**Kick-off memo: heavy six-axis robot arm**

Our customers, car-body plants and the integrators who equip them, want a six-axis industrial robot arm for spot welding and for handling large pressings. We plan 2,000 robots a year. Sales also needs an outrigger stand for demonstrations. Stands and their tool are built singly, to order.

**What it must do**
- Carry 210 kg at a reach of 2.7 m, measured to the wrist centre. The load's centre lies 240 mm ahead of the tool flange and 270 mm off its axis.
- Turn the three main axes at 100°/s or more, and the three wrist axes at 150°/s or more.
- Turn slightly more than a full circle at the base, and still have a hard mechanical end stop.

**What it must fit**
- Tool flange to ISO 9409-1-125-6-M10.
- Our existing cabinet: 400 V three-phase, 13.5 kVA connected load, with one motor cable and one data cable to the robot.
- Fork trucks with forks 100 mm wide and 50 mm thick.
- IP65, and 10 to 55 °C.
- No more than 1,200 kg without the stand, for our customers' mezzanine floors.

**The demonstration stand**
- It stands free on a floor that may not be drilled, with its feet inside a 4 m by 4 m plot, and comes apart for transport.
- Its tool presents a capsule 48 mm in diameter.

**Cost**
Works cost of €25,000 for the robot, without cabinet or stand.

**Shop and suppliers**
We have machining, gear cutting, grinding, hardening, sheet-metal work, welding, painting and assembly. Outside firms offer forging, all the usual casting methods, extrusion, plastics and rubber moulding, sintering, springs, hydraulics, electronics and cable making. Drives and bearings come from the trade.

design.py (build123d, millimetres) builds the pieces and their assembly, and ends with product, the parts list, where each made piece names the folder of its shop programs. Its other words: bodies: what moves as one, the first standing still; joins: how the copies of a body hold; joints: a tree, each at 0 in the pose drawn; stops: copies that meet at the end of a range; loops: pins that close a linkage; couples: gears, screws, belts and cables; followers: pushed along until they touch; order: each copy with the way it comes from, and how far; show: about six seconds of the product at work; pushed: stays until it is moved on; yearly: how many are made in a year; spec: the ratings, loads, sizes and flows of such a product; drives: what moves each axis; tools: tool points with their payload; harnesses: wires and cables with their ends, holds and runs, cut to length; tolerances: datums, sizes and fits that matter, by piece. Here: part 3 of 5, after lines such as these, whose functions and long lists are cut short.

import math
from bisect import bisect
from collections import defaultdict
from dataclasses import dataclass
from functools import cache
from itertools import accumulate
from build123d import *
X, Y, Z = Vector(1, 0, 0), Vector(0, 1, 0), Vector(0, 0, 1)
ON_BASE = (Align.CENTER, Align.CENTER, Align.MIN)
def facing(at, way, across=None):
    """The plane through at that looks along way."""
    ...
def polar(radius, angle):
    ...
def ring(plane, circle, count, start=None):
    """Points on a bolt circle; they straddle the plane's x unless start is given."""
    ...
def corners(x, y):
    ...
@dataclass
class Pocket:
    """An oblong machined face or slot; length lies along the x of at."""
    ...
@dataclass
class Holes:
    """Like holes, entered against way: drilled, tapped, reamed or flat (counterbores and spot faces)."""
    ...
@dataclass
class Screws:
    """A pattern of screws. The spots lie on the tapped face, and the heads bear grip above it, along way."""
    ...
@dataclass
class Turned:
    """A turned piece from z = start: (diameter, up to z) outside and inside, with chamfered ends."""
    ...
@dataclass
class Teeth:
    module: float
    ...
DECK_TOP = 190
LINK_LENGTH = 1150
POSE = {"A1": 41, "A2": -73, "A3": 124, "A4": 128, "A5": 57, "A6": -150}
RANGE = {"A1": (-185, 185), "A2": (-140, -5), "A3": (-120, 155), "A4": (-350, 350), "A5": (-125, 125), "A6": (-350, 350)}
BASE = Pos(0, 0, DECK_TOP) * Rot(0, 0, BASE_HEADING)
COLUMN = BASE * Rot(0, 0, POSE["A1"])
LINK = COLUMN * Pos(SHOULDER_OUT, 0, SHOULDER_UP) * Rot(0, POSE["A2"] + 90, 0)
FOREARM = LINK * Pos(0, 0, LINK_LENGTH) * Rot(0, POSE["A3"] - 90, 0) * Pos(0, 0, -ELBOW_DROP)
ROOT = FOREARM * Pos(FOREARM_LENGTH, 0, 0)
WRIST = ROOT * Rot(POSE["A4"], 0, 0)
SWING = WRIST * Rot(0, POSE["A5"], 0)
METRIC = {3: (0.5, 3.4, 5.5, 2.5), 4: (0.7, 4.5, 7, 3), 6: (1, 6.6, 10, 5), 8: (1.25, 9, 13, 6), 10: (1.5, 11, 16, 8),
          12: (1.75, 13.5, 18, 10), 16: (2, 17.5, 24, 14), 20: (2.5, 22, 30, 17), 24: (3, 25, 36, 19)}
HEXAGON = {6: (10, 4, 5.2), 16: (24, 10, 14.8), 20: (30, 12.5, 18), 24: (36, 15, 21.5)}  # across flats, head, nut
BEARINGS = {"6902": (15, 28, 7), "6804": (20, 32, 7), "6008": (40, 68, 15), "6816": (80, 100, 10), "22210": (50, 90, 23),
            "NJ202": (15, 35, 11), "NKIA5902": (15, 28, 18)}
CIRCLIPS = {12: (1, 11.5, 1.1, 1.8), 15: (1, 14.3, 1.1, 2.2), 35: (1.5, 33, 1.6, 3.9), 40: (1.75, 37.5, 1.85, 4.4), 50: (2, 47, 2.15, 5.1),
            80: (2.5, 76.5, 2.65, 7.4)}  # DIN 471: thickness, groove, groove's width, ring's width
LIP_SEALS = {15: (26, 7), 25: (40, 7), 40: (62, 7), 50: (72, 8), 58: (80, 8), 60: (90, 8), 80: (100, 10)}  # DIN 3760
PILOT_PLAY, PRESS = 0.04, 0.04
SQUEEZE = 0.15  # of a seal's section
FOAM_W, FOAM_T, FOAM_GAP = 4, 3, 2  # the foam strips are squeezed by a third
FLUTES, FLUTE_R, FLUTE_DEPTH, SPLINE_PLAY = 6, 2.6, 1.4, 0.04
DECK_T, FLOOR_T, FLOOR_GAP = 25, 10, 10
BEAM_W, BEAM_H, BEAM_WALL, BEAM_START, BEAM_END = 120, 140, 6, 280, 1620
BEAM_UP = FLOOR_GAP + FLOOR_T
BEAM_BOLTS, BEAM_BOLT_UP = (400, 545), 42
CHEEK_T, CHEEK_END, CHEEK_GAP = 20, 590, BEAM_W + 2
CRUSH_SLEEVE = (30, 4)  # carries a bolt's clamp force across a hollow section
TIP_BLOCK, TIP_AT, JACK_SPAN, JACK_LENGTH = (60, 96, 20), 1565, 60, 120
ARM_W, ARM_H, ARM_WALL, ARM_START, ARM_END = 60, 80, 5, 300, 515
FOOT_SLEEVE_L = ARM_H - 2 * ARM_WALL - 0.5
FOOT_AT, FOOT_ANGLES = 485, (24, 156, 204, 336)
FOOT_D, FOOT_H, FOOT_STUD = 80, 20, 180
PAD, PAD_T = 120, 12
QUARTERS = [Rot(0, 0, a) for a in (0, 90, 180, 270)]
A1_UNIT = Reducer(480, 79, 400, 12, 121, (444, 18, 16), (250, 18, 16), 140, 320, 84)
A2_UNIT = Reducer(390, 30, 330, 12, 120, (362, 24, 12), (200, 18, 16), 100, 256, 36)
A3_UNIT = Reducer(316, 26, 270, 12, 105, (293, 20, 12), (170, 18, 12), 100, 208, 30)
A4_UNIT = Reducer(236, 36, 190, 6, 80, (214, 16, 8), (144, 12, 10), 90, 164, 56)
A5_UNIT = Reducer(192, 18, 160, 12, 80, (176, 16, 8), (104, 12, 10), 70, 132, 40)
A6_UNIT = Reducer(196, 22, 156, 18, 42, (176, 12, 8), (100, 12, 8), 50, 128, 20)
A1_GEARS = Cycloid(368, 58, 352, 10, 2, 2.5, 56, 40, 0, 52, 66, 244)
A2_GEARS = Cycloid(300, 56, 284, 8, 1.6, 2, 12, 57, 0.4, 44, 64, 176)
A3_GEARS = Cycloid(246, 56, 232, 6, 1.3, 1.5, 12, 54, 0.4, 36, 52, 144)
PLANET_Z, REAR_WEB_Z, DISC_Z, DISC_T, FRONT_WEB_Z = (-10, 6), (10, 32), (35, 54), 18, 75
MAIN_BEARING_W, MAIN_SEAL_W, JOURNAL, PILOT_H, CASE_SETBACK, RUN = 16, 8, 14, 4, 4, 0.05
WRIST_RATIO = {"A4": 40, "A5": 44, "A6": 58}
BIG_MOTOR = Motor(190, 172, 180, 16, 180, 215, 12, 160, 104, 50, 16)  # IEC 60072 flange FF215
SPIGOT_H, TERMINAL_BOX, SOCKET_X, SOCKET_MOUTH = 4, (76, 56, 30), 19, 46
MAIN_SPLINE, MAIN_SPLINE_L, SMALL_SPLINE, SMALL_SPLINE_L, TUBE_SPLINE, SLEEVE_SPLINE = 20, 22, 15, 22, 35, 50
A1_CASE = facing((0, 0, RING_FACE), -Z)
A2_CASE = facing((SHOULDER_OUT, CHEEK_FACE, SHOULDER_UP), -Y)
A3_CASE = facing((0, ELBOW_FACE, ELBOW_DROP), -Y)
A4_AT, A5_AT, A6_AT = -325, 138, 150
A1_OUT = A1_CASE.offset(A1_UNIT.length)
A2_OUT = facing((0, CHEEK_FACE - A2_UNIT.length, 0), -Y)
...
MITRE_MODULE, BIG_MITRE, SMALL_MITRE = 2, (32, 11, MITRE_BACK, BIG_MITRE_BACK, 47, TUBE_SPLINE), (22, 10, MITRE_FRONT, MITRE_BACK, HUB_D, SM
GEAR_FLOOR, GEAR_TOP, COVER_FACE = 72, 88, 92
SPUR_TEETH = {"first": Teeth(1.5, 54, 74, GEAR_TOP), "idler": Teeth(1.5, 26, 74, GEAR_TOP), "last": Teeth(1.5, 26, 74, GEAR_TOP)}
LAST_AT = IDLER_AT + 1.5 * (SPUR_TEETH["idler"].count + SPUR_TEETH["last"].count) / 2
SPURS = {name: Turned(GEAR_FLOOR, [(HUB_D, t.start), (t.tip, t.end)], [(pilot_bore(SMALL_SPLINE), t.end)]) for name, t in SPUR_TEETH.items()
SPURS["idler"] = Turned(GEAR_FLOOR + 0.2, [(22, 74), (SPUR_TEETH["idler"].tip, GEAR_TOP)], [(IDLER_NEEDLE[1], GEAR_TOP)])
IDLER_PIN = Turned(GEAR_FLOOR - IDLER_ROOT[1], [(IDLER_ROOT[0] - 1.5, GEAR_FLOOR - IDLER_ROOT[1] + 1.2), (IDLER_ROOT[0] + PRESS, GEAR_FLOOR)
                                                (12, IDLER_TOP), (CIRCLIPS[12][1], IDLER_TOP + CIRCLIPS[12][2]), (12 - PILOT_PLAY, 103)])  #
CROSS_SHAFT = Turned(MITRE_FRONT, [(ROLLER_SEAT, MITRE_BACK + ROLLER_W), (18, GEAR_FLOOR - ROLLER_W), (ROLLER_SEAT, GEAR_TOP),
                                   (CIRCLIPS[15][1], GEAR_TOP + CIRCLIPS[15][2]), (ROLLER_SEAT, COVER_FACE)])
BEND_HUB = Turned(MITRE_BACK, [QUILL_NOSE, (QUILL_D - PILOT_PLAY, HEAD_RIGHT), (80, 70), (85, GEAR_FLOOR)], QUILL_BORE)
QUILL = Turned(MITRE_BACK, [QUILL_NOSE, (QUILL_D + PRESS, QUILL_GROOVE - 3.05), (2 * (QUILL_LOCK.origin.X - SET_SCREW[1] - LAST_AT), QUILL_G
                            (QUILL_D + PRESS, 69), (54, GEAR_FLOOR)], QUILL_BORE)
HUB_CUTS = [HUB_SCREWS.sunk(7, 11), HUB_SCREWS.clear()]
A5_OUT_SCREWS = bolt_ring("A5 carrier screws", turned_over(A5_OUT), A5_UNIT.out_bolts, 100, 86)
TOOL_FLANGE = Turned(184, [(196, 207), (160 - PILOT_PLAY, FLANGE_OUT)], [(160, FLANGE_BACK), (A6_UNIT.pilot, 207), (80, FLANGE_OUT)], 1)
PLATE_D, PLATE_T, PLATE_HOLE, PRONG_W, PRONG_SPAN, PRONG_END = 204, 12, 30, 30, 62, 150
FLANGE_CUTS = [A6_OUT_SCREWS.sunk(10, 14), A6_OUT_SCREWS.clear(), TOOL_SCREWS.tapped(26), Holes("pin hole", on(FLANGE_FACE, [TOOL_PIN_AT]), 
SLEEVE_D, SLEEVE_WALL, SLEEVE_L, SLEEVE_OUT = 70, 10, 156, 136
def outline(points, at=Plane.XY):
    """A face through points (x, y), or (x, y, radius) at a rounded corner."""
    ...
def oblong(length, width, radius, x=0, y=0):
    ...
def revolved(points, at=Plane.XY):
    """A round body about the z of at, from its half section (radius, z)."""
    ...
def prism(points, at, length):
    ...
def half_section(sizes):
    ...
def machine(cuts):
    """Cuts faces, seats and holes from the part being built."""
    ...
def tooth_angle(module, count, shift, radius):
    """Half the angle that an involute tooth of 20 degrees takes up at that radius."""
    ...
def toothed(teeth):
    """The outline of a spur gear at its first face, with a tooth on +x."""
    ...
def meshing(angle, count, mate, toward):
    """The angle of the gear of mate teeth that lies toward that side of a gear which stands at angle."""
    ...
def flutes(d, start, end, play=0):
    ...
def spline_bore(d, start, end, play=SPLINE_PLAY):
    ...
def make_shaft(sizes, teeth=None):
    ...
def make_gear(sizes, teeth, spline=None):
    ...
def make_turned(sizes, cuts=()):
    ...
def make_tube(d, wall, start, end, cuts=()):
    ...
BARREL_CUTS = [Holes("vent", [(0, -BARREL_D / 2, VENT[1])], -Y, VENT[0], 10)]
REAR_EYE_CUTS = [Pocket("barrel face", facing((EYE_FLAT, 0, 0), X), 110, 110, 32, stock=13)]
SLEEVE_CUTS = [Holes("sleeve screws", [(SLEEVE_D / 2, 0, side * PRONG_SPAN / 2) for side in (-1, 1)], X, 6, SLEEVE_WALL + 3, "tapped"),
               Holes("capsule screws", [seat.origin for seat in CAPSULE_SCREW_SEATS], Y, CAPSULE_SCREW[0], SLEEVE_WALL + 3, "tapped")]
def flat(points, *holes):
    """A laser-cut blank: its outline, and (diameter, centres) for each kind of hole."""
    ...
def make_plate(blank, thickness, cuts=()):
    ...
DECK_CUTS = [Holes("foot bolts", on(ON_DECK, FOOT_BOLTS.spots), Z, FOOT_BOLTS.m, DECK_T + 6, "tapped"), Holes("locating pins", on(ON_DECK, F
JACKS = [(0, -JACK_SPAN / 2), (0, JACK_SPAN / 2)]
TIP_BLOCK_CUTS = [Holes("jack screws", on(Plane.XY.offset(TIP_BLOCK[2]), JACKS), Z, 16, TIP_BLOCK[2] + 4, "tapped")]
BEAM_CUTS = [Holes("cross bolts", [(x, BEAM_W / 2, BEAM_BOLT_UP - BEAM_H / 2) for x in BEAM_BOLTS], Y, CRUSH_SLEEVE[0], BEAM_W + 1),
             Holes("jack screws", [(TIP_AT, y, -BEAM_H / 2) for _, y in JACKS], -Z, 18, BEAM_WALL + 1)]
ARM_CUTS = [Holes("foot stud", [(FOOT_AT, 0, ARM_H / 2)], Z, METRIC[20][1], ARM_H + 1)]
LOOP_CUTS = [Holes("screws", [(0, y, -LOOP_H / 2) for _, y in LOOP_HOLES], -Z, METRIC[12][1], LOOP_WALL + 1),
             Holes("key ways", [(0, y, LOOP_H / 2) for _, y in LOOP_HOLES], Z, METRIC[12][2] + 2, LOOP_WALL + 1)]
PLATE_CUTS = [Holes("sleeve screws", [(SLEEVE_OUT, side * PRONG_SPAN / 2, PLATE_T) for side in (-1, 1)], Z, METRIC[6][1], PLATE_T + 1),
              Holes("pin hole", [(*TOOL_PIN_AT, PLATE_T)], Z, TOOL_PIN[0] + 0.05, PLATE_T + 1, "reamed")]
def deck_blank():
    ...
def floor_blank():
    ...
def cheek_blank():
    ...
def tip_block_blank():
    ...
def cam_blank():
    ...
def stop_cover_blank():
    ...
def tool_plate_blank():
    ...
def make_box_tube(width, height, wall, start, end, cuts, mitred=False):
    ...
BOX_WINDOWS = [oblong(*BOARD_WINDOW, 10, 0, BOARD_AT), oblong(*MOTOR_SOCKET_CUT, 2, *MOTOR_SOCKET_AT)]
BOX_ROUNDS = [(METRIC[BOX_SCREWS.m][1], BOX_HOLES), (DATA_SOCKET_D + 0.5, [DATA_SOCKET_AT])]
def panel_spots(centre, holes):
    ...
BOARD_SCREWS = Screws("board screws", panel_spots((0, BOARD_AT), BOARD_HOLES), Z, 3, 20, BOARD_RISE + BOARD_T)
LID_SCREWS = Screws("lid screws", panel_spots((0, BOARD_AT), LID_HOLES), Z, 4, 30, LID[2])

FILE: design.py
LID_CUTS = [Pocket("gasket rebate", facing((0, 0, 0), -Z), *LID_REBATE, FOAM_GAP), Pocket("board room", facing((0, 0, FOAM_GAP), -Z), *LID_ROOM, LID[2] - LID_T - FOAM_GAP),
            Holes("lid screws", [(x, y, 0) for x, y in LID_HOLES], -Z, METRIC[LID_SCREWS.m][1], LID[2] + 0.5)]
SOCKET_SCREWS = Screws("motor socket screws", panel_spots(MOTOR_SOCKET_AT, MOTOR_SOCKET_HOLES), Z, 4, 10, 4)
DATA_SCREWS = Screws("data socket screws", panel_spots(DATA_SOCKET_AT, DATA_SOCKET_HOLES), Z, 3, 8, 3)
BOX_CUTS = [*[screws.tapped(BOX_T + 2) for screws in (BOARD_SCREWS, LID_SCREWS, SOCKET_SCREWS, DATA_SCREWS)], Holes("earth bolt", [(*EARTH_AT, 0)], Z, 6, BOX_T + 2, "tapped")]


def make_board_lid():
    with BuildPart() as lid:
        Box(*LID, align=ON_BASE)
        fillet(lid.edges().filter_by(Axis.X), 1)
        machine(LID_CUTS)
    return lid.part


def make_gasket(length, width, radius=0):
    """A foam strip laid round a frame, drawn relaxed."""
    with BuildPart() as gasket:
        with BuildSketch():
            frame = RectangleRounded(length, width, radius) if radius else Rectangle(length, width)
            offset(frame, -FOAM_W, kind=Kind.INTERSECTION, mode=Mode.SUBTRACT)
        extrude(amount=-FOAM_T)
    return gasket.part


def make_tray(size, t, rounds, windows=(), cuts=()):
    """A sheet with its outer face at z = 0 and four sides folded toward -z, inner radius t."""
    length, width, depth = size
    with BuildPart() as tray:
        for plane, half, across in ((Plane.XZ, length / 2, width / 2), (Plane.YZ, width / 2, length / 2)):
            side = [(half - t, -t, t), (half - t, -depth), (half, -depth), (half, 0, 2 * t)]
            extrude(outline(side + [(-x, *rest) for x, *rest in side[::-1]], plane), across - 2 * t, both=True)
        with BuildSketch():
            for d, centres in rounds:
                with Locations(*centres):
                    Circle(d / 2)
            for window in windows:
                add(outline(window))
        extrude(amount=-t, mode=Mode.SUBTRACT)
        machine(cuts)
    return tray.part


# ---------------------------------------------------------------- the made pieces of these families

def make_floor_plate():
    return make_plate(floor_blank(), FLOOR_T)


def make_deck():
    return make_plate(deck_blank(), DECK_T, DECK_CUTS)


def make_cheek():
    return make_plate(cheek_blank(), CHEEK_T)


def make_foot_arm():
    return make_box_tube(ARM_W, ARM_H, ARM_WALL, ARM_START, ARM_END, ARM_CUTS)


def make_foot_sleeve():
    return make_tube(*CRUSH_SLEEVE, 0, FOOT_SLEEVE_L)


def make_outrigger():
    return make_box_tube(BEAM_W, BEAM_H, BEAM_WALL, BEAM_START, BEAM_END, BEAM_CUTS, mitred=True)


def make_tip_block():
    return make_plate(tip_block_blank(), TIP_BLOCK[2], TIP_BLOCK_CUTS)


def make_outrigger_sleeve():
    return make_tube(*CRUSH_SLEEVE, 0, CHEEK_GAP)


def make_foot_pad():
    return make_plate(flat(corners(PAD / 2, PAD / 2)), PAD_T)


def make_guard_tube():
    return make_turned(GUARD_TUBE)


def make_fork_loop():
    return make_box_tube(LOOP_W, LOOP_H, LOOP_WALL, -LOOP_LENGTH / 2, LOOP_LENGTH / 2, LOOP_CUTS)


def make_stop_cam():
    return make_plate(cam_blank(), CAM_T)


def make_trailing_stop():
    return make_turned(TRAILING_STOP)


def make_stop_post():
    return make_tube(*STOP_POST, 0, STOP_POST_H)


def make_stop_cover():
    return make_plate(stop_cover_blank(), STOP_COVER_T)


def make_a1_pinion():
    return make_shaft(A1_PINION, A1_PINION_TEETH)


def make_a2_pinion():
    return make_shaft(A2_PINION, A2_PINION_TEETH)


def make_a3_input_shaft():
    return make_shaft(A3_SHAFT, A3_PINION_TEETH)


def make_steady_sleeve():
    return make_turned(STEADY)


def make_wrist_root():
    return make_turned(ROOT_BLANK, ROOT_CUTS)


def make_gear_ring():
    return make_turned(GEAR_RING, GEAR_RING_CUTS)


def make_bend_tube():
    return make_shaft(BEND_TUBE)


def make_inner_shaft():
    return make_shaft(INNER_SHAFT)


def make_a4_wheel():
    return make_gear(WHEELS["A4"], WHEEL_TEETH["A4"], WHEEL_SPLINE["A4"])


def make_a5_wheel():
    return make_gear(WHEELS["A5"], WHEEL_TEETH["A5"], WHEEL_SPLINE["A5"])


def make_a6_wheel():
    return make_gear(WHEELS["A6"], WHEEL_TEETH["A6"], WHEEL_SPLINE["A6"])


def make_a4_pinion():
    return make_shaft(PINIONS["A4"], PINION_TEETH["A4"])


def make_a5_pinion():
    return make_shaft(PINIONS["A5"], PINION_TEETH["A5"])


def make_a6_pinion():
    return make_shaft(PINIONS["A6"], PINION_TEETH["A6"])


def make_bend_hub():
    return make_turned(BEND_HUB, HUB_CUTS)


def make_quill():
    return make_turned(QUILL)


def make_cross_shaft():
    return make_shaft(CROSS_SHAFT)


def make_first_spur_gear():
    return make_gear(SPURS["first"], SPUR_TEETH["first"], SMALL_SPLINE)


def make_idler_gear():
    return make_gear(SPURS["idler"], SPUR_TEETH["idler"])


def make_last_spur_gear():
    return make_gear(SPURS["last"], SPUR_TEETH["last"], SMALL_SPLINE)


def make_idler_pin():
    return make_turned(IDLER_PIN)


def make_tool_flange():
    return make_turned(TOOL_FLANGE, FLANGE_CUTS)


def make_drive_shaft_tube():
    return make_tube(*DRIVE_TUBE, 0, DRIVE_TUBE_L)


def make_pivot_pin():
    return make_turned(PIVOT_PIN, PIVOT_PIN_CUTS)


def make_rear_eye():
    return make_turned(REAR_EYE, REAR_EYE_CUTS)


def make_cylinder_barrel():
    return make_tube(BARREL_D, (BARREL_D - BORE) / 2, EYE_FLAT, BARREL_END, BARREL_CUTS)


def make_piston_rod():
    return make_turned(PISTON_ROD)


def make_piston():
    return make_turned(PISTON)


def make_gland():
    return make_turned(GLAND, [GLAND_SCREWS.clear()])


def make_pivot_spacer():
    return make_turned(PIVOT_SPACER)


def make_rod_pin():
    return make_turned(ROD_PIN, ROD_PIN_CUTS)


def make_connector_box():
    return make_tray(BOX, BOX_T, BOX_ROUNDS, BOX_WINDOWS, BOX_CUTS)


def make_box_sleeve():
    return make_tube(*BOX_SLEEVE, 0, PANEL_OUT - BOX_T)


def make_box_corner():
    return make_plate(flat(corners(BOX_T, BOX_T)), BOX[2])


def make_converter_board():
    return make_plate(board_blank(), BOARD_T)


def make_tool_plate():
    return make_plate(tool_plate_blank(), PLATE_T, PLATE_CUTS)


def make_capsule_sleeve():
    return make_tube(SLEEVE_D, SLEEVE_WALL, -SLEEVE_L / 2, SLEEVE_L / 2, SLEEVE_CUTS)


# ---------------------------------------------------------------- bought units

def band(inner, outer, start, end):
    return revolved([(inner / 2, start), (outer / 2, start), (outer / 2, end), (inner / 2, end)])


def make_ring(inner, outer, start, end):
    with BuildPart() as piece:
        add(band(inner, outer, start, end))
    return piece.part


def make_seal(groove, land, start, end):
    """A ring that sits on one diameter, drawn relaxed: it reaches into the land that it seals on."""
    return make_ring(*sorted((groove, land + (land - groove) * SQUEEZE)), start, end)


def make_case(unit, gears=None):
    """The case of a reducer: with its ring of pins if its gears are drawn, else closed round its carrier."""
    r, end = unit.case_d / 2 - PILOT_PLAY / 2, unit.length - CASE_SETBACK
    if gears:
        wide, narrow, low, high = gears.bearing_d / 2, gears.pin_circle / 2, REAR_WEB_Z[1], FRONT_WEB_Z
    else:
        wide, narrow, low, high = unit.carrier_d / 2 + RUN, unit.carrier_d / 2 - 4 + RUN, 8 - unit.back + RUN, end - 20 - RUN
    with BuildPart() as case:
        revolve(outline([(wide, -unit.back), (r - 1, -unit.back), (r, 1 - unit.back), (r, 0), (unit.flange_d / 2, 0, 1.5), (unit.flange_d / 2, unit.flange_t, 1.5), (r, unit.flange_t),
                         (r, end - 1), (r - 1, end), (wide, end), (wide, high), (narrow, high), (narrow, low), (wide, low)], Plane.XZ), Axis.Z)
        with Locations(*ring(Plane.XY, *unit.case_bolts[:2])):
            Hole(METRIC[unit.case_bolts[2]][1] / 2)
        if gears:
            with Locations(*ring(Plane.XY.offset(low + 2), gears.pin_circle, gears.pins, 0)):
                Cylinder(gears.pin_d / 2, high - low - 4, align=ON_BASE)
        if unit is A1_UNIT:
            with Locations(*ring(Plane.XY.offset(unit.flange_t / 2), unit.flange_d - 4, unit.case_bolts[1], 0)):
                Cylinder(20, unit.flange_t, align=ON_BASE, mode=Mode.SUBTRACT)  # notches between the screws
    return case.part


def carrier_threads(unit):
    return Holes("output", ring(Plane.XY.offset(unit.length), *unit.out_bolts[:2]), Z, unit.out_bolts[2], 1.75 * unit.out_bolts[2], "flat")


def crank_spots(gears, z=0):
    return ring(Plane.XY.offset(z), 2 * gears.crank_radius, 3, 0)


def make_carrier(unit, gears=None):
    """The output of a reducer: two webs joined by three posts if its gears are drawn, else one closed drum."""
    r, b, end = unit.carrier_d / 2, unit.bore / 2, unit.length
    face = [(unit.pilot / 2 - PILOT_PLAY / 2, end), (unit.pilot / 2 - PILOT_PLAY / 2, end + PILOT_H)]
    with BuildPart() as carrier:
        if gears:
            (low, high), lip = REAR_WEB_Z, FRONT_WEB_Z + MAIN_BEARING_W + RUN
            through = b if unit is A1_UNIT else 0
            add(revolved([(b, low), (r + 6, low), (r + 6, high - MAIN_BEARING_W - RUN), (r, high - MAIN_BEARING_W - RUN), (r, high), (b, high)]))
            add(revolved([(through, FRONT_WEB_Z), (r, FRONT_WEB_Z), (r, lip), (r + 6, lip), (r + 6, end), *face, (through, end + PILOT_H)]))
            with Locations(*ring(Plane.XY.offset(high), gears.post_circle, 3)):
                Cylinder(gears.post_d / 2, FRONT_WEB_Z - high, align=ON_BASE)
            with Locations(*crank_spots(gears, low)):
                Cylinder(0.3 * gears.cam_d + RUN, FRONT_WEB_Z + JOURNAL + RUN - low, align=ON_BASE, mode=Mode.SUBTRACT)
        else:
            low, high, through = 8 - unit.back, end - CASE_SETBACK - 20, [(0, end + PILOT_H), (0, 31), (b, 31)] if unit is A6_UNIT else [(b, end + PILOT_H)]
            add(revolved([(b, 1 - unit.back), (r, 1 - unit.back), (r, low), (r - 4, low), (r - 4, high), (r, high), (r, end), *face, *through, (b, 26), (b + 8, 26), (b + 8, 10), (b, 10)]))
        if unit is A5_UNIT:
            screws = Screws("output", carrier_threads(unit).spots, -Z, A5_OUT_SCREWS.m, A5_OUT_SCREWS.length, A5_OUT_SCREWS.grip)
            machine([screws.sunk(6), screws.clear()])
        else:
            machine([carrier_threads(unit)])
    return carrier.part


def make_main_bearing(unit, gears):
    return make_ring(unit.carrier_d + 2 * RUN, gears.bearing_d, 0, MAIN_BEARING_W)


def make_output_seal(unit, gears):
    end = unit.length - CASE_SETBACK - 1
    return make_seal(gears.bearing_d, unit.carrier_d + 12, end - MAIN_SEAL_W, end)


def make_disc(unit, gears, second=False):
    """A lobed disc, with one lobe fewer than the case has pins; the second is half a lobe on."""
    lobes, radius, points = gears.pins - 1, gears.pin_circle / 2, []
    for k in range(8 * lobes):
        t = 45 * k / lobes
        centre = Vector(polar(radius, t)) - Vector(polar(gears.throw, gears.pins * t))
        outward = (Vector(polar(radius, t)) - Vector(polar(gears.throw * gears.pins, gears.pins * t))).normalized()
        points.append((centre - outward * (gears.pin_d / 2 + 0.2)).rotate(Axis.Z, second * 180 / lobes))
    with BuildPart() as disc:
        extrude(Face(Wire.make_polygon(points)), DISC_T, dir=Z)
        Hole(unit.bore / 2 + 6)
        with Locations(*crank_spots(gears)):
            Hole(gears.cam_d / 2 + RUN)
        with Locations(*ring(Plane.XY, gears.post_circle, 3)):
            Hole(gears.post_d / 2 + gears.throw + 1)
    return disc.part


def make_crank(gears):
    """A crank with two opposed cams and its planet gear."""
    with BuildPart() as crank:
        extrude(toothed(Teeth(gears.module, gears.planet, *PLANET_Z, -gears.shift)), PLANET_Z[1] - PLANET_Z[0], dir=Z)
        add(band(0, 0.6 * gears.cam_d, PLANET_Z[1], FRONT_WEB_Z + JOURNAL))
        for z, side in zip(DISC_Z, (1, -1)):
            with Locations((side * gears.throw, 0, z - RUN)):
                Cylinder(gears.cam_d / 2, DISC_T + 2 * RUN, align=ON_BASE)
        for start, end in ((REAR_WEB_Z[1], DISC_Z[0]), (DISC_Z[0] + DISC_T, DISC_Z[1]), (DISC_Z[1] + DISC_T, FRONT_WEB_Z)):
            add(band(0, gears.cam_d + 8, start + RUN, end - RUN))
    return crank.part


def make_centre_gear():
    bore, outside, width = BEARINGS["6816"]
    with BuildPart() as gear:
        extrude(toothed(CENTRE_TEETH), CENTRE_TEETH.end - CENTRE_TEETH.start, dir=Z)
        extrude(toothed(Teeth(A1_GEARS.module, A1_GEARS.sun, CENTRE_TEETH.end, PLANET_Z[1])), PLANET_Z[1] - CENTRE_TEETH.end, dir=Z)
        Hole(outside / 2 - 3)
        add([band(0, outside, z, z + width) for z in (CENTRE_TEETH.start, PLANET_Z[1] - width)], mode=Mode.SUBTRACT)
    return gear.part


def make_wrist_input(axis):
    """The input shaft of a closed wrist reducer, with the spline for its wheel or mitre gear."""
    run = {"A4": A4_UNIT, "A5": A5_UNIT, "A6": A6_UNIT}[axis].bore - 2 * RUN
    collar = [(run, 10 + RUN), (run + 16, 26 - RUN)]
    wheel, mitre = WHEEL_AT["A4"] - A4_AT, LAST_AT - A6_AT
    sizes, spline = {
        "A4": (Turned(wheel - 5, [*grooved(SLEEVE_SPLINE, wheel), (SLEEVE_SPLINE, wheel + WHEEL_W), *collar, (run, 70)], [(42, 70)]), (SLEEVE_SPLINE, wheel - 5, wheel + WHEEL_W)),
        "A5": (Turned(0, [*collar, (run, A5_AT - BIG_MITRE_BACK), (TUBE_SPLINE, A5_AT - MITRE_BACK)]), (TUBE_SPLINE, A5_AT - BIG_MITRE_BACK, A5_AT - MITRE_BACK)),
        "A6": (Turned(mitre + MITRE_FRONT, [(SMALL_SPLINE, mitre + MITRE_BACK), *collar, (run, 30)]), (SMALL_SPLINE, mitre + MITRE_FRONT, mitre + MITRE_BACK))}[axis]
    with BuildPart() as shaft:
        revolve(half_section(sizes), Axis.Z)
        add(flutes(*spline), mode=Mode.SUBTRACT)
    return shaft.part


def make_mitre_gear(count, face, front, back, hub, spline):
    """A straight mitre gear with the apex of its cone at the origin."""
    m, s = MITRE_MODULE, math.sqrt(0.5)
    cone = m * count / 2 / s
    small = 1 - face / cone
    side = [(r * math.cos(a) - cone, r * math.sin(a)) for r in (cone + m * h for h in (-1.5, -0.8, -0.4, 0, 0.5, 1)) for a in [math.radians(tooth_angle(m, count / s, 0, r))]]
    heel = [Vector((cone + up) * s, across, (cone - up) * s) for up, across in side + [(up, -across) for up, across in side[::-1]]]
    tooth = Solid.make_loft([Wire.make_polygon([p * size for p in heel]) for size in (0.999, small + 0.001)], ruled=True)
    r, z = (cone - 1.25 * m) * s, (cone + 1.25 * m) * s
    with BuildPart() as gear:
        revolve(outline([(0, front), (r * small - 3, front), (r * small - 0.5, z * small + 0.5), (r * small, z * small), (r, z), (r - 2.5, z + 2.5), (hub / 2, z + 2.5), (hub / 2, back), (0, back)], Plane.XZ), Axis.Z)
        with PolarLocations(0, count):
            add(tooth)
        add(spline_bore(spline, front - 1, back, -PRESS), mode=Mode.SUBTRACT)
    return gear.part


def motor_bays(motor):
    """From and to of the stator, the brake and the resolver."""
    return (-0.6 * motor.length, -24), (-0.8 * motor.length, -0.63 * motor.length), (6 - motor.length, -0.88 * motor.length)


def motor_socket(motor, side):
    return Vector(side * SOCKET_X, SOCKET_MOUTH, -motor.length - TERMINAL_BOX[2] / 2 - 1)


def make_motor_housing(motor):
    stator, brake, resolver = motor_bays(motor)
    with BuildPart() as housing:
        with BuildSketch() as body_sketch:
            Rectangle(motor.body, motor.body)
            fillet(body_sketch.vertices(), 0.27 * motor.body)
            with Locations(*ring(Plane.XY, motor.bolt_circle + 4, 4)):
                Circle(METRIC[motor.bolt][2] / 2 + 4, mode=Mode.SUBTRACT)  # ways for the flange screws
        extrude(amount=-motor.length)
        for z in (stator[1], stator[0], brake[0]):  # seams of the end shields
            with BuildSketch(Plane.XY.offset(z)):
                Rectangle(motor.square + 2, motor.square + 2)
                RectangleRounded(motor.body - 2, motor.body - 2, 0.27 * motor.body, mode=Mode.SUBTRACT)
            extrude(amount=-1.5, mode=Mode.SUBTRACT)
        add(revolved([(0, 0), (0.62 * motor.body, 0), (0.62 * motor.body, -motor.length, 0.2 * motor.body), (0, -motor.length)]), mode=Mode.INTERSECT)
        with BuildSketch():
            RectangleRounded(motor.square, motor.square, 0.16 * motor.square)
        extrude(amount=-motor.flange_t)
        Cylinder((motor.spigot - PILOT_PLAY) / 2, SPIGOT_H, align=ON_BASE)
        with Locations(*ring(Plane.XY, motor.bolt_circle, 4)):
            Hole(METRIC[motor.bolt][1] / 2)
        with BuildSketch(Plane.XY.offset(-motor.length)):
            RectangleRounded(*TERMINAL_BOX[:2], 6)
        extrude(amount=-TERMINAL_BOX[2])
        add([Solid.make_cylinder(d / 2, 24, facing(motor_socket(motor, side), -Y)) for side, d in ((1, 23), (-1, 17))])
        add([band(0, motor.stator_d, brake[0], stator[1] + 4), band(0, motor.rotor_d + 10, *resolver), band(0, motor.shaft_d + 2 * RUN, resolver[0] - 2, SPIGOT_H)], mode=Mode.SUBTRACT)
    return housing.part


def make_motor_rotor(motor):
    stator, brake, resolver = motor_bays(motor)
    d = motor.shaft_d
    steps = [(d, brake[0] + RUN), (d + 16, brake[1]), (d, stator[0] + 8), (motor.rotor_d, stator[1] - 8), (d + 16, stator[1] + 4 - RUN), (d, motor.nose)]
    with BuildPart() as rotor:
        revolve(half_section(Turned(resolver[0], steps, chamfer=1.5)), Axis.Z)
        if motor is BIG_MOTOR:
            add(spline_bore(MAIN_SPLINE, motor.nose - MAIN_SPLINE_L, motor.nose), mode=Mode.SUBTRACT)
        else:
            add(spline_bore(SMALL_SPLINE, motor.nose, motor.nose + SMALL_SPLINE_L, 0))
    return rotor.part


def make_stator(motor):
    return make_ring(motor.rotor_d + 2, motor.stator_d, *motor_bays(motor)[0])


def make_brake(motor):
    return make_ring(motor.shaft_d + 16.4, motor.stator_d, *motor_bays(motor)[1])


def make_resolver(motor):
    return make_ring(motor.shaft_d + 1, motor.rotor_d + 10, *motor_bays(motor)[2])


def make_bearing_ring(size, outer):
    bore, outside, width = BEARINGS[size]
    split_d = bore + 0.32 * (outside - bore)
    small, large = (split_d + 2 * RUN, outside) if outer else (bore, split_d)
    return make_turned(Turned(0, [(large, width)], [(small, width)], 0.4))


def make_lip_seal(shaft, *special):
    """Its air side lies on z = 0."""
    outside, width = special or LIP_SEALS[shaft]
    r, big = shaft / 2, outside / 2
    with BuildPart() as seal:
        revolve(outline([(r + 1, 0), (big, 0), (big, width), (big - 2, width), (big - 2, 2), (r + 3, 2), (r + 3, width - 1), (r + 1, width - 1), (r, width - 2)], Plane.XZ), Axis.Z)
    return seal.part


def make_circlip(inner, outer, thickness):
    with BuildPart() as clip:
        add(band(inner, outer, 0, thickness))
        Box(outer, inner / 5, thickness, align=(Align.MIN, Align.CENTER, Align.MIN), mode=Mode.SUBTRACT)
    return clip.part


def make_shaft_circlip(d):
    thickness, groove, _, width = CIRCLIPS[d]
    return make_circlip(groove, groove + 1.6 * width, thickness)


def make_cap_screw(m, length):
    _, _, head, key = METRIC[m]
    with BuildPart() as screw:
        revolve(half_section(Turned(-length, [(m, 0), (head, m)], chamfer=0.06 * m)), Axis.Z)
        with BuildSketch(Plane.XY.offset(m)):
            RegularPolygon(key / 2, 6, major_radius=False)
        extrude(amount=-0.55 * m, mode=Mode.SUBTRACT)
    return screw.part


def make_set_screw(m, length):
    with BuildPart() as screw:
        revolve(half_section(Turned(-length, [(m, 0)])), Axis.Z)
        with BuildSketch():
            RegularPolygon(m / 4, 6, major_radius=False)
        extrude(amount=-0.55 * m, mode=Mode.SUBTRACT)
    return screw.part


def make_hexagon(m, length=0):
    """A hexagon bolt of that length, or without one a nut."""
    across, head, nut = HEXAGON[m]
    with BuildPart() as piece:
        with BuildSketch():
            RegularPolygon(across / 2, 6, major_radius=False)
        extrude(amount=head if length else nut)
        if length:
            add(band(0, m, -length, 0))
        else:
            Hole(m / 2)
    return piece.part


def make_studded(d, height, m, stud, key=0):
    """A round bought part that screws into z = 0: plug, buffer, cartridge, valve, gauge."""
    with BuildPart() as piece:
        revolve(half_section(Turned(-stud, [(m, 0), (d, height)], chamfer=0.8)), Axis.Z)
        if key:
            with BuildSketch(Plane.XY.offset(height)):
                RegularPolygon(key / 2, 6, major_radius=False)
            extrude(amount=-key, mode=Mode.SUBTRACT)
    return piece.part


def make_accumulator():
    with BuildPart() as vessel:
        revolve(outline(ACCUMULATOR, Plane.XZ), Axis.Z)
        revolve(outline(ACCUMULATOR_ROOM, Plane.XZ), Axis.Z, mode=Mode.SUBTRACT)
    return vessel.part


def make_levelling_foot():
    with BuildPart() as foot:
        revolve(outline([(0, 0), (FOOT_D / 2, 0), (FOOT_D / 2, 6), (16, FOOT_H), (10, FOOT_H), (10, FOOT_H + FOOT_STUD), (0, FOOT_H + FOOT_STUD)], Plane.XZ), Axis.Z)
    return foot.part


def make_fitting(fitting):
    with BuildPart() as piece:
        with BuildSketch():
            SlotOverall(fitting.span + 18, fitting.width)
        extrude(amount=FITTING_T)
        Cylinder(fitting.bore / 2 + 7, fitting.length, align=ON_BASE)
        Hole(fitting.bore / 2)
        with GridLocations(fitting.span, 0, 2, 1):
            Hole(METRIC[6][1] / 2)
    return piece.part

HOLDER_EYE = facing(HOLDER_RING, Vector(0, *polar(1, HOLDER_TILT)))


def make_holder():
    with BuildPart() as holder:
        with GridLocations(HOLDER_SPAN - 8, 0, 2, 1):
            Box(24, 14, HOLDER_FOOT, align=ON_BASE)
        for side in (-1, 1):
            add(prism([(7, 0), (7, HOLDER_FOOT), (HOLDER_RING[1] + 5, HOLDER_RING[2] + 6), (HOLDER_RING[1] - 7, HOLDER_RING[2] - 5), (-7, 0)], Plane.YZ.offset(side * 25 - 4), 8))
        with Locations(HOLDER_EYE):
            Cylinder(ARM_FITTING.bore / 2 + 6, 20)
            Cylinder(ARM_FITTING.bore / 2, 60, mode=Mode.SUBTRACT)
        with GridLocations(HOLDER_SPAN, 0, 2, 1):
            Hole(METRIC[6][1] / 2)
    return holder.part


def make_motor_socket():
    length, width, height = MOTOR_SOCKET
    with BuildPart() as socket:
        add(prism(oblong(length, width, 4), Plane.XY, 4))
        add(prism(oblong(length - 20, width, 4), Plane.XY, height))
        add(prism(oblong(MOTOR_SOCKET_CUT[0] - 1, MOTOR_SOCKET_CUT[1] - 1, 2), Plane.XY, -SOCKET_TAIL))
        add(prism(oblong(*MOTOR_SOCKET_CUT, 2), Plane.XY.offset(height), -12), mode=Mode.SUBTRACT)
        with Locations(*MOTOR_SOCKET_HOLES):
            Hole(METRIC[4][1] / 2)
    return socket.part


def make_data_socket():
    with BuildPart() as socket:
        add(prism(oblong(32, 32, 3), Plane.XY, 3))
        add([band(18, 23, 3, 24), band(0, DATA_SOCKET_D, -SOCKET_TAIL, 0)])
        with Locations(*DATA_SOCKET_HOLES):
            Hole(METRIC[3][1] / 2)
    return socket.part


def board_blank():
    return flat(oblong(*BOARD, BOARD_CORNER), (3.2, BOARD_HOLES))


# ---------------------------------------------------------------- copies, bodies and the order of assembly

PLACES, BODIES = defaultdict(list), defaultdict(list, base=[])
JOINS, JOINTS, COUPLES, LOOPS_CLOSED = [], [], [], []


def place(*chain):
    """One location from frames, planes and locations, outermost first."""
    total = Location()
    for link in chain:
        total = total * (link.location if isinstance(link, Plane) else link)
    return total


def point(frame, p=(0, 0, 0)):
    return [round(v, 4) for v in (frame * Pos(*p)).position]


def heading(frame, way=Z):
    return [round(v, 7) for v in (frame * Pos(*way)).position - frame.position]


def copy(piece, body_name, *chain):
    PLACES[piece].append(place(*chain))
    BODIES[body_name].append(name := f"{piece}-{len(PLACES[piece])}")
    return name


def put(copies, frame=None, way=Z, travel=100):
    step = {"put": [copies] if isinstance(copies, str) else list(copies)}
    return step if frame is None else {**step, "from": heading(frame, way), "travel": travel}


def group(name, steps, *way_in):
    return [{"group": name, "steps": steps}, put("@" + name, *way_in)]


def join(kind, one, *others):
    JOINS.extend([one, other, kind] for other in others)
    return one


def screw_in(screws, body_name, frame):
    piece = f"{screws.kind} M{screws.m}x{screws.length}"
    return put([copy(piece, body_name, frame, facing(p, screws.way)) for p in screws.heads()], frame, screws.way, screws.length + 2)


def from_aside(step, frame, axis=Z):
    """The same step copy by copy, each brought in from the side, square to that axis of the frame."""
    centre, along, steps = frame.position, Vector(heading(frame, axis)), []
    for name in step["put"]:
        piece, number = name.rsplit("-", 1)
        out = PLACES[piece][int(number) - 1].position - centre
        moves = Vector(step["from"]) * step["travel"], (out - along * out.dot(along)).normalized() * 300
        steps.append({"put": [name], "path": [[round(v, 3) for v in move] for move in moves]})
    return steps


def fit(piece, body_name, frame, seat, travel=20):
    return put(copy(piece, body_name, frame, seat), place(frame, seat), Z, travel)


def hinge(name, parent, frame, way=Z, moves=None, **limits):
    if name in RANGE:  # while one axis runs, the brakes hold the others
        limits = {"range": [end - POSE[name] for end in RANGE[name]], "after": {axis: 0 for axis in RANGE if axis != name}}
    JOINTS.append({"name": name, "type": "hinge", "on": parent, "moves": moves or name, "at": point(frame), "axis": heading(frame, way), **limits})
    return name


def couple(follows, drive, ratio, *between, **more):
    COUPLES.append({"follows": follows, "drive": drive, "ratio": ratio, "between": list(between), **more})


def splined(hub, shaft, frame, d):
    """A hub that turns in one link while its shaft turns in the next: a flute of the spline ties the two."""
    LOOPS_CLOSED.append({"between": [hub, shaft], "at": point(frame, polar(d / 2 - FLUTE_DEPTH, 180 / FLUTES)), "axis": heading(frame)})


def bearing(size, inner, outer, *chain):
    """Both rings of a bearing; inner and outer are (body, the copy that the ring sits on)."""
    # Most rings are a push fit, and shoulders and circlips locate them
    return [join("press", copy(f"Bearing {size} {which} ring", body_name, *chain), seat) for which, (body_name, seat) in (("inner", inner), ("outer", outer))]


def circlip(d, body_name, shaft, frame, z, way):
    """A circlip on a shaft along the frame's z that bears on the face at z and comes from way."""
    clip = join("snap", copy(f"Circlip {d}", body_name, frame, facing((0, 0, z), way)), shaft)
    return put(clip, frame, way, 160)


def motor_parts(size, body_name, rotor_body, frame, angle):
    return [*[copy(f"{size} motor {part}", body_name, frame) for part in ("housing", "stator", "brake", "resolver")], copy(f"{size} motor rotor", rotor_body, frame, Rot(0, 0, angle))]


def angle_in(frame, other):
    """How far other is turned about the z of frame."""
    x, y, _ = heading(frame.inverse() * other, X)
    return math.degrees(math.atan2(y, x))


def main_reducer(axis, unit, gears, case_body, case, carrier_body, output, sense):
    """Places a main reducer with its cranks and discs. Gives its copies, and the frame in which its sun gear meshes."""
    carrier = place(output, Pos(0, 0, -unit.length))
    crank_angle = -gears.pins * angle_in(case, carrier)
    parts = [copy(f"{axis} reducer case", case_body, case), copy(f"{axis} reducer carrier", carrier_body, carrier), copy(f"{axis} output seal", case_body, case),
             *[copy(f"{axis} main bearing", case_body, case, Pos(0, 0, z)) for z in (REAR_WEB_Z[1] - MAIN_BEARING_W, FRONT_WEB_Z)]]
    cranks = {}
    for k, spot in enumerate(crank_spots(gears), 1):
        crank = hinge(f"{axis} crank {k}", carrier_body, place(carrier, Pos(spot + Z * REAR_WEB_Z[1])))
        cranks[crank] = copy(f"{axis} crank", crank, carrier, Pos(spot), Rot(0, 0, crank_angle))
    for which, z, turn in (("rear", DISC_Z[0], 0), ("front", DISC_Z[1], 180)):
        at = place(carrier, Pos(*polar(gears.throw, crank_angle + turn), z))
        disc = hinge(f"{axis} {which} disc", f"{axis} crank 1", place(at, Pos(gears.crank_radius, 0, DISC_T / 2)))
        parts.append(copy(disc, disc, at))
        couple(disc, axis, sense * gears.pins, parts[-1], parts[0], unit=True)
    for crank, name in cranks.items():
        couple(crank, f"{axis} front disc", -1, name, parts[-1], unit=True)
    return [*parts, *cranks.values()], place(carrier, Rot(0, 0, meshing(crank_angle, gears.planet, gears.sun, 180)))


def main_motor(axis, body_name, frame, seat, sockets, pinion, pinion_frame, travel):
    """Steps that bond a pinion into the spline of a large motor with retaining compound and bring the motor to its seat, with its sockets turned by that angle."""
    at = place(frame, seat, Rot(0, 0, sockets))
    at = place(at, turned_over(Plane.XY))
    rotor, angle = hinge(f"{axis} rotor", body_name, at), angle_in(at, pinion_frame)
    parts = motor_parts("Large", body_name, rotor, at, angle)
    gear = join("glue", copy(pinion, rotor, at, Pos(0, 0, BIG_MOTOR.nose), Rot(0, 0, angle)), parts[-1])
    MOTORS[axis] = (parts, at, BIG_MOTOR)
    return [*group(f"{axis} motor", [put(parts), put(gear, at, Z, 30)], at, -Z, travel)]


def wrist_reducer(axis, unit, case_body, case, carrier_body, output, sense, input_frame):
    carrier = place(output, Pos(0, 0, -unit.length))
    shaft = hinge(f"{axis} input", case_body, place(case, Pos(0, 0, 18)))
    parts = [copy(f"{axis} reducer case", case_body, case), copy(f"{axis} reducer carrier", carrier_body, carrier),
             copy(f"{axis} reducer input", shaft, case, Rot(0, 0, angle_in(case, input_frame)))]
    couple(shaft, axis, sense * WRIST_RATIO[axis], parts[2], parts[1], unit=True)
    return parts


def fitting_steps(piece, sizes, body_name, frame, seat, hold, **screws):
    name = copy(piece, body_name, frame, seat)
    HOLDS[hold] = {"by": name, "at": point(place(frame, seat), (0, 0, sizes.length - 12)), "along": heading(place(frame, seat))}
    return [put(name, place(frame, seat), Z, 10), screw_in(fitting_screws(seat, sizes, **screws), body_name, frame)]


def bracket_steps(piece, sizes, body_name, frame, seat, hold):
    at = place(frame, seat)
    steps = [put(copy("Conduit bracket", body_name, at)), *fitting_steps(piece, sizes, body_name, at, BRACKET_SEAT, hold)]
    return [*group(f"{hold} bracket", steps, at, Z, 60), screw_in(bracket_screws(seat), body_name, frame)]


MOTORS, HOLDS, WORLD = {}, {}, Location()
hinge("A1", "base", place(COLUMN, Pos(0, 0, 330)), Z, "column")
hinge("A2", "column", LINK, Y, "link arm")
hinge("A3", "link arm", place(LINK, Pos(0, -180, LINK_LENGTH)), Y, "forearm")
hinge("A4", "forearm", place(ROOT, Pos(-290, 0, 0)), X, "wrist")
hinge("A5", "wrist", WRIST, Y, "swing frame")
hinge("A6", "swing frame", place(SWING, Pos(A6_AT, 0, 0)), X, "flange")


def stand_steps():
    floor, deck = copy("Floor plate", "base", Pos(0, 0, FLOOR_GAP)), copy("Deck", "base", Pos(0, 0, DECK_TOP - DECK_T))
    cheeks = [join("weld", copy("Cheek", "base", turn, facing((0, y, BEAM_UP), -Y)), floor, deck) for turn in QUARTERS for y in (-CHEEK_GAP / 2, CHEEK_GAP / 2 + CHEEK_T)]
    arm_top = DECK_TOP - DECK_T
    arms = [join("weld", copy("Foot arm", "base", Rot(0, 0, a), Pos(0, 0, arm_top - ARM_H / 2)), deck) for a in FOOT_ANGLES]
    steps = [put(deck), put(arms, WORLD, -Z)]
    for arm, a in zip(arms, FOOT_ANGLES):
        steps.append(put(join("weld", copy("Foot sleeve", "base", Pos(*polar(FOOT_AT, a), arm_top - ARM_H + ARM_WALL)), arm), Rot(0, 0, a), X, 50))
    steps += [put(cheeks, WORLD, -Z), put(floor, WORLD, -Z)]
    for k, turn in enumerate(QUARTERS, 1):
        beam = copy("Outrigger", "base", turn, Pos(0, 0, BEAM_UP + BEAM_H / 2))
        block = join("weld", copy("Tip block", "base", turn, Pos(TIP_AT, 0, BEAM_UP + BEAM_WALL)), beam)
        sleeves = [join("weld", copy("Outrigger sleeve", "base", turn, facing((x, -CHEEK_GAP / 2, BEAM_UP + BEAM_BOLT_UP), Y)), beam) for x in BEAM_BOLTS]
        bolts = Screws("cross bolts", [(x, -CHEEK_GAP / 2 - CHEEK_T, BEAM_UP + BEAM_BOLT_UP) for x in BEAM_BOLTS], Y, 20, 190, CHEEK_GAP + 2 * CHEEK_T, "Hexagon bolt")
        jacks = []
        for side, (_, y) in zip("ab", JACKS):
            jack = Screws("jack screw", [(TIP_AT, y, 0)], Z, 16, JACK_LENGTH, JACK_LENGTH, "Hexagon bolt")
            lock_nut = copy("Nut M16", "base", turn, Pos(TIP_AT, y, BEAM_UP + BEAM_WALL + TIP_BLOCK[2]))
            jacks += group(f"jack screw {k}{side}", [screw_in(jack, "base", turn), put(lock_nut, WORLD, -Z, 70)], WORLD, Z, 60)
        steps += [*group(f"outrigger {k}", [put(beam), put(sleeves, turn, Y, 130), put(block, turn, X), *jacks], turn, X, 330), screw_in(bolts, "base", turn),
                  put([copy("Nut M20", "base", turn, facing(p, -Y)) for p in bolts.spots], turn, -Y, 34)]
    feet = [Pos(*polar(FOOT_AT, a)) for a in FOOT_ANGLES]
    for k, at in enumerate(feet, 1):
        steps += group(f"foot {k}", [put(copy("Levelling foot", "base", at, Pos(0, 0, PAD_T))), put(copy("Nut M20", "base", at, facing((0, 0, arm_top - ARM_H), -Z)), WORLD, Z, 150)], WORLD, -Z, 140)
    steps.append(put([copy("Nut M20", "base", at, Pos(0, 0, arm_top)) for at in feet], WORLD, Z, 60))
    pins = [join("press", copy("Locating pin", "base", BASE, Pos(*p), Pos(0, 0, -DECK_T)), deck) for p in FOOT_PINS]
    pads = [join("rests", copy("Foot pad", "base", at, Rot(0, 0, 45)), f"Levelling foot-{k}") for k, at in enumerate(feet, 1)]
    return [put(pads), *group("stand", steps, WORLD, Z, 100), put(pins, WORLD, Z, 40)]


def turret_steps():
    base, column, case = copy("Base", "base", BASE), copy("Column", "column", COLUMN), place(COLUMN, A1_CASE)
    parts, sun = main_reducer("A1", A1_UNIT, A1_GEARS, "column", case, "base", place(BASE, A1_OUT), 1)
    tube = join("press", copy("Guard tube", "column", case), column)
    centre = copy("A1 centre gear", hinge("A1 centre gear", "column", case), sun)
    couple("A1 centre gear", "A1 crank 1", -A1_GEARS.ratio / A1_GEARS.pins, centre, "A1 crank-1")
    upper, lower = (bearing("6816", ("column", tube), ("A1 centre gear", centre), case, Pos(0, 0, z)) for z in (CENTRE_TEETH.start, PLANET_Z[1] - BEARINGS["6816"][2]))
    case_screws = [Screws("A1 case screws", [p for p in A1_CASE_SCREWS.spots if (p.X > 210) == cam], -Z, 16, A1_CASE_SCREWS.length + cam * CAM_T, A1_UNIT.flange_t + cam * CAM_T) for cam in (False, True)]
    seal = join("press", copy("Lip seal 80", "base", BASE, Pos(0, 0, BASE_TOP - 16)), base)
    fork_loops = [copy("Fork loop", "base", BASE, seat.offset(LOOP_H / 2)) for seat in LOOPS]
    steps = [put(column), put(tube, case, Z, 40), *group("centre gear", [put(centre), put(upper, case, -Z, 20), put(lower, case, Z, 20)], case, Z, 200),
             circlip(80, "column", tube, case, PLANET_Z[1], Z), put(parts, case, Z, 180), screw_in(case_screws[0], "column", COLUMN),
             fit("Stop cam", "column", COLUMN, A1_CASE.offset(A1_UNIT.flange_t), 60), screw_in(case_screws[1], "column", COLUMN),
             *group("base", [put(base), put(seal, BASE, Z, 30), put(fork_loops, BASE, Z, 240), screw_in(LOOP_SCREWS, "base", BASE)], BASE, -Z, 60),
             screw_in(A1_OUT_SCREWS, "base", BASE), fit("Oil plug", "base", BASE, A1_DRAIN)]
    stop = copy("Trailing stop", "trailing stop", BASE, STOP_SEAT)
    hinge("trailing stop", "base", place(BASE, Pos(0, 0, BASE_TOP - 8)), range=[-STOP_TRAVEL, STOP_TRAVEL])  # it slides in two curved slots about A1
    centre_angle = angle_in(case, sun)
    pinion = place(case, Rot(0, 0, meshing(centre_angle, CENTRE_TEETH.count, A1_PINION_TEETH.count, 180)))
    couple("A1 rotor", "A1 centre gear", -CENTRE_TEETH.count / A1_PINION_TEETH.count, "A1 pinion-1", centre)
    return [*group("turret", steps, BASE, Z, 100), *from_aside(screw_in(FOOT_BOLTS, "base", BASE), BASE),
            fit("Gauge cartridge", "base", BASE, A1_GAUGE, 10), put(stop, BASE, Z, 20), put([copy("Stop post", "base", BASE, STOP_SEAT, Pos(*p)) for p in STOP_COVER_HOLES], BASE, -X, 60),
            fit("Stop cover", "base", BASE, STOP_SEAT.offset(STOP_POST_H), 20), screw_in(STOP_SCREWS, "base", BASE),
            *fitting_steps("Trunk fitting", TRUNK_FITTING, "base", BASE, BASE_FITTING, "base"), *fitting_steps("Trunk fitting", TRUNK_FITTING, "column", COLUMN, COLUMN_FITTING, "column"),
            motor_seal(column, A1_MOTOR), *main_motor("A1", "column", COLUMN, A1_MOTOR, 90, "A1 pinion", pinion, 400), screw_in(motor_screws(A1_MOTOR, BIG_MOTOR, 30), "column", COLUMN),
            *[fit("Oil plug", "column", COLUMN, seat) for seat in A1_PLUGS], fit("Buffer", "column", COLUMN, REAR_BUFFER)]


def motor_seal(column, seat):
    at = place(COLUMN, turned_over(seat.offset(-SPIGOT_H - 2)))
    return put(join("press", copy("Lip seal 50", "column", at), column), at, -Z, 200)


def shoulder_steps():
    parts, sun = main_reducer("A2", A2_UNIT, A2_GEARS, "column", place(COLUMN, A2_CASE), "link arm", place(LINK, A2_OUT), -1)
    couple("A2 rotor", "A2 crank 1", -A2_GEARS.ratio / A2_GEARS.pins, "A2 pinion-1", "A2 crank-1")
    holder = copy("Conduit holder", "link arm", LINK, HOLDER_SEAT)
    eye = place(LINK, HOLDER_SEAT, HOLDER_EYE)
    HOLDS["elbow"] = {"by": holder, "at": point(eye), "along": heading(eye)}
    return [put(parts, COLUMN, -Y, 320), screw_in(A2_CASE_SCREWS, "column", COLUMN), motor_seal("Column-1", A2_MOTOR),
            *[fit("Oil plug", "column", COLUMN, seat) for seat in A2_PLUGS], fit("Gauge cartridge", "column", COLUMN, A2_GAUGE),
            *main_motor("A2", "column", COLUMN, A2_MOTOR, -90, "A2 pinion", sun, 200), screw_in(motor_screws(A2_MOTOR, BIG_MOTOR, 30), "column", COLUMN),
            put(copy("Link arm", "link arm", LINK), LINK, -Y, 300), screw_in(A2_OUT_SCREWS, "link arm", LINK),
            fit("Buffer", "link arm", LINK, FRONT_BUFFER), fit("Oil plug", "link arm", LINK, ELBOW_PLUG), put(holder, LINK, -Y, 80), screw_in(HOLDER_SCREWS, "link arm", LINK),
            *bracket_steps("Arm fitting", ARM_FITTING, "column", COLUMN, SHOULDER_BRACKET, "shoulder")]


def forearm_steps():
    forearm = copy("Forearm", "forearm", FOREARM)
    parts, sun = main_reducer("A3", A3_UNIT, A3_GEARS, "forearm", place(FOREARM, A3_CASE), "link arm", place(LINK, A3_OUT), 1)
    couple("A3 rotor", "A3 crank 1", -A3_GEARS.ratio / A3_GEARS.pins, "A3 input shaft-1", "A3 crank-1")
    steps = [put(forearm), put(join("press", copy("Lip seal 25", "forearm", FOREARM, A3_SEAL_SEAT), forearm), FOREARM, -Y, 60),
             put(parts, FOREARM, -Y, 80), screw_in(A3_CASE_SCREWS, "forearm", FOREARM),
             *main_motor("A3", "forearm", FOREARM, A3_MOTOR, 90, "A3 input shaft", sun, 300), screw_in(motor_screws(A3_MOTOR, BIG_MOTOR, 35), "forearm", FOREARM),
             *[fit("Buffer", "forearm", FOREARM, seat) for seat in ELBOW_BUFFERS], fit("Oil plug", "forearm", FOREARM, A3_FILLER), fit("Gauge cartridge", "forearm", FOREARM, A3_GAUGE),
             *fitting_steps("Loop fitting", LOOP_FITTING, "forearm", FOREARM, CROSSING[0], "right", length=16), *fitting_steps("Arm fitting", ARM_FITTING, "forearm", FOREARM, CROSSING[1], "left", length=16),
             *bracket_steps("Arm fitting", ARM_FITTING, "forearm", FOREARM, MOTOR_BRACKET, "rear")]
    return [*group("forearm", steps, FOREARM, Y, 120), screw_in(A3_OUT_SCREWS, "link arm", LINK)]


def steady_steps(axis, number):
    at = place(FOREARM, facing((STEADY_AT, *SHAFTS[axis]), X))
    sleeve = join("press", copy("Steady sleeve", "forearm", at), "Forearm-1")
    rings = bearing("6804", (f"{axis} rotor", f"Drive shaft nose-{number}"), ("forearm", sleeve), at)
    return group(f"{axis} steady", [put(sleeve), put(rings, at, -Z, 20)], at, Z, 150)


def mitre_pair(frame, first, second, count, angle=0):
    """Frames of two mitre gears in mesh whose axes leave the frame's origin along first and second."""
    return place(frame, facing((0, 0, 0), first, second), Rot(0, 0, angle)), place(frame, facing((0, 0, 0), second, first), Rot(0, 0, 180 / count - angle))


def cross_shaft_steps(carrier, carrier_body, body_name, frame):
    """A cross shaft in its two bearings, with its mitre gear."""
    shaft = copy("Cross shaft", body_name, frame)
    inner, outer = (bearing("NJ202", (body_name, shaft), (carrier_body, carrier), frame, Pos(0, 0, z)) for z in (MITRE_BACK, GEAR_FLOOR - ROLLER_W))
    mitre = join("press", copy("Small mitre gear", body_name, frame), shaft)
    return shaft, mitre, [put(carrier), put(inner, frame, -Z, 20), put(shaft, frame, Z, 70), put(outer, frame, Z, 40), put(mitre, frame, -Z, 20)]
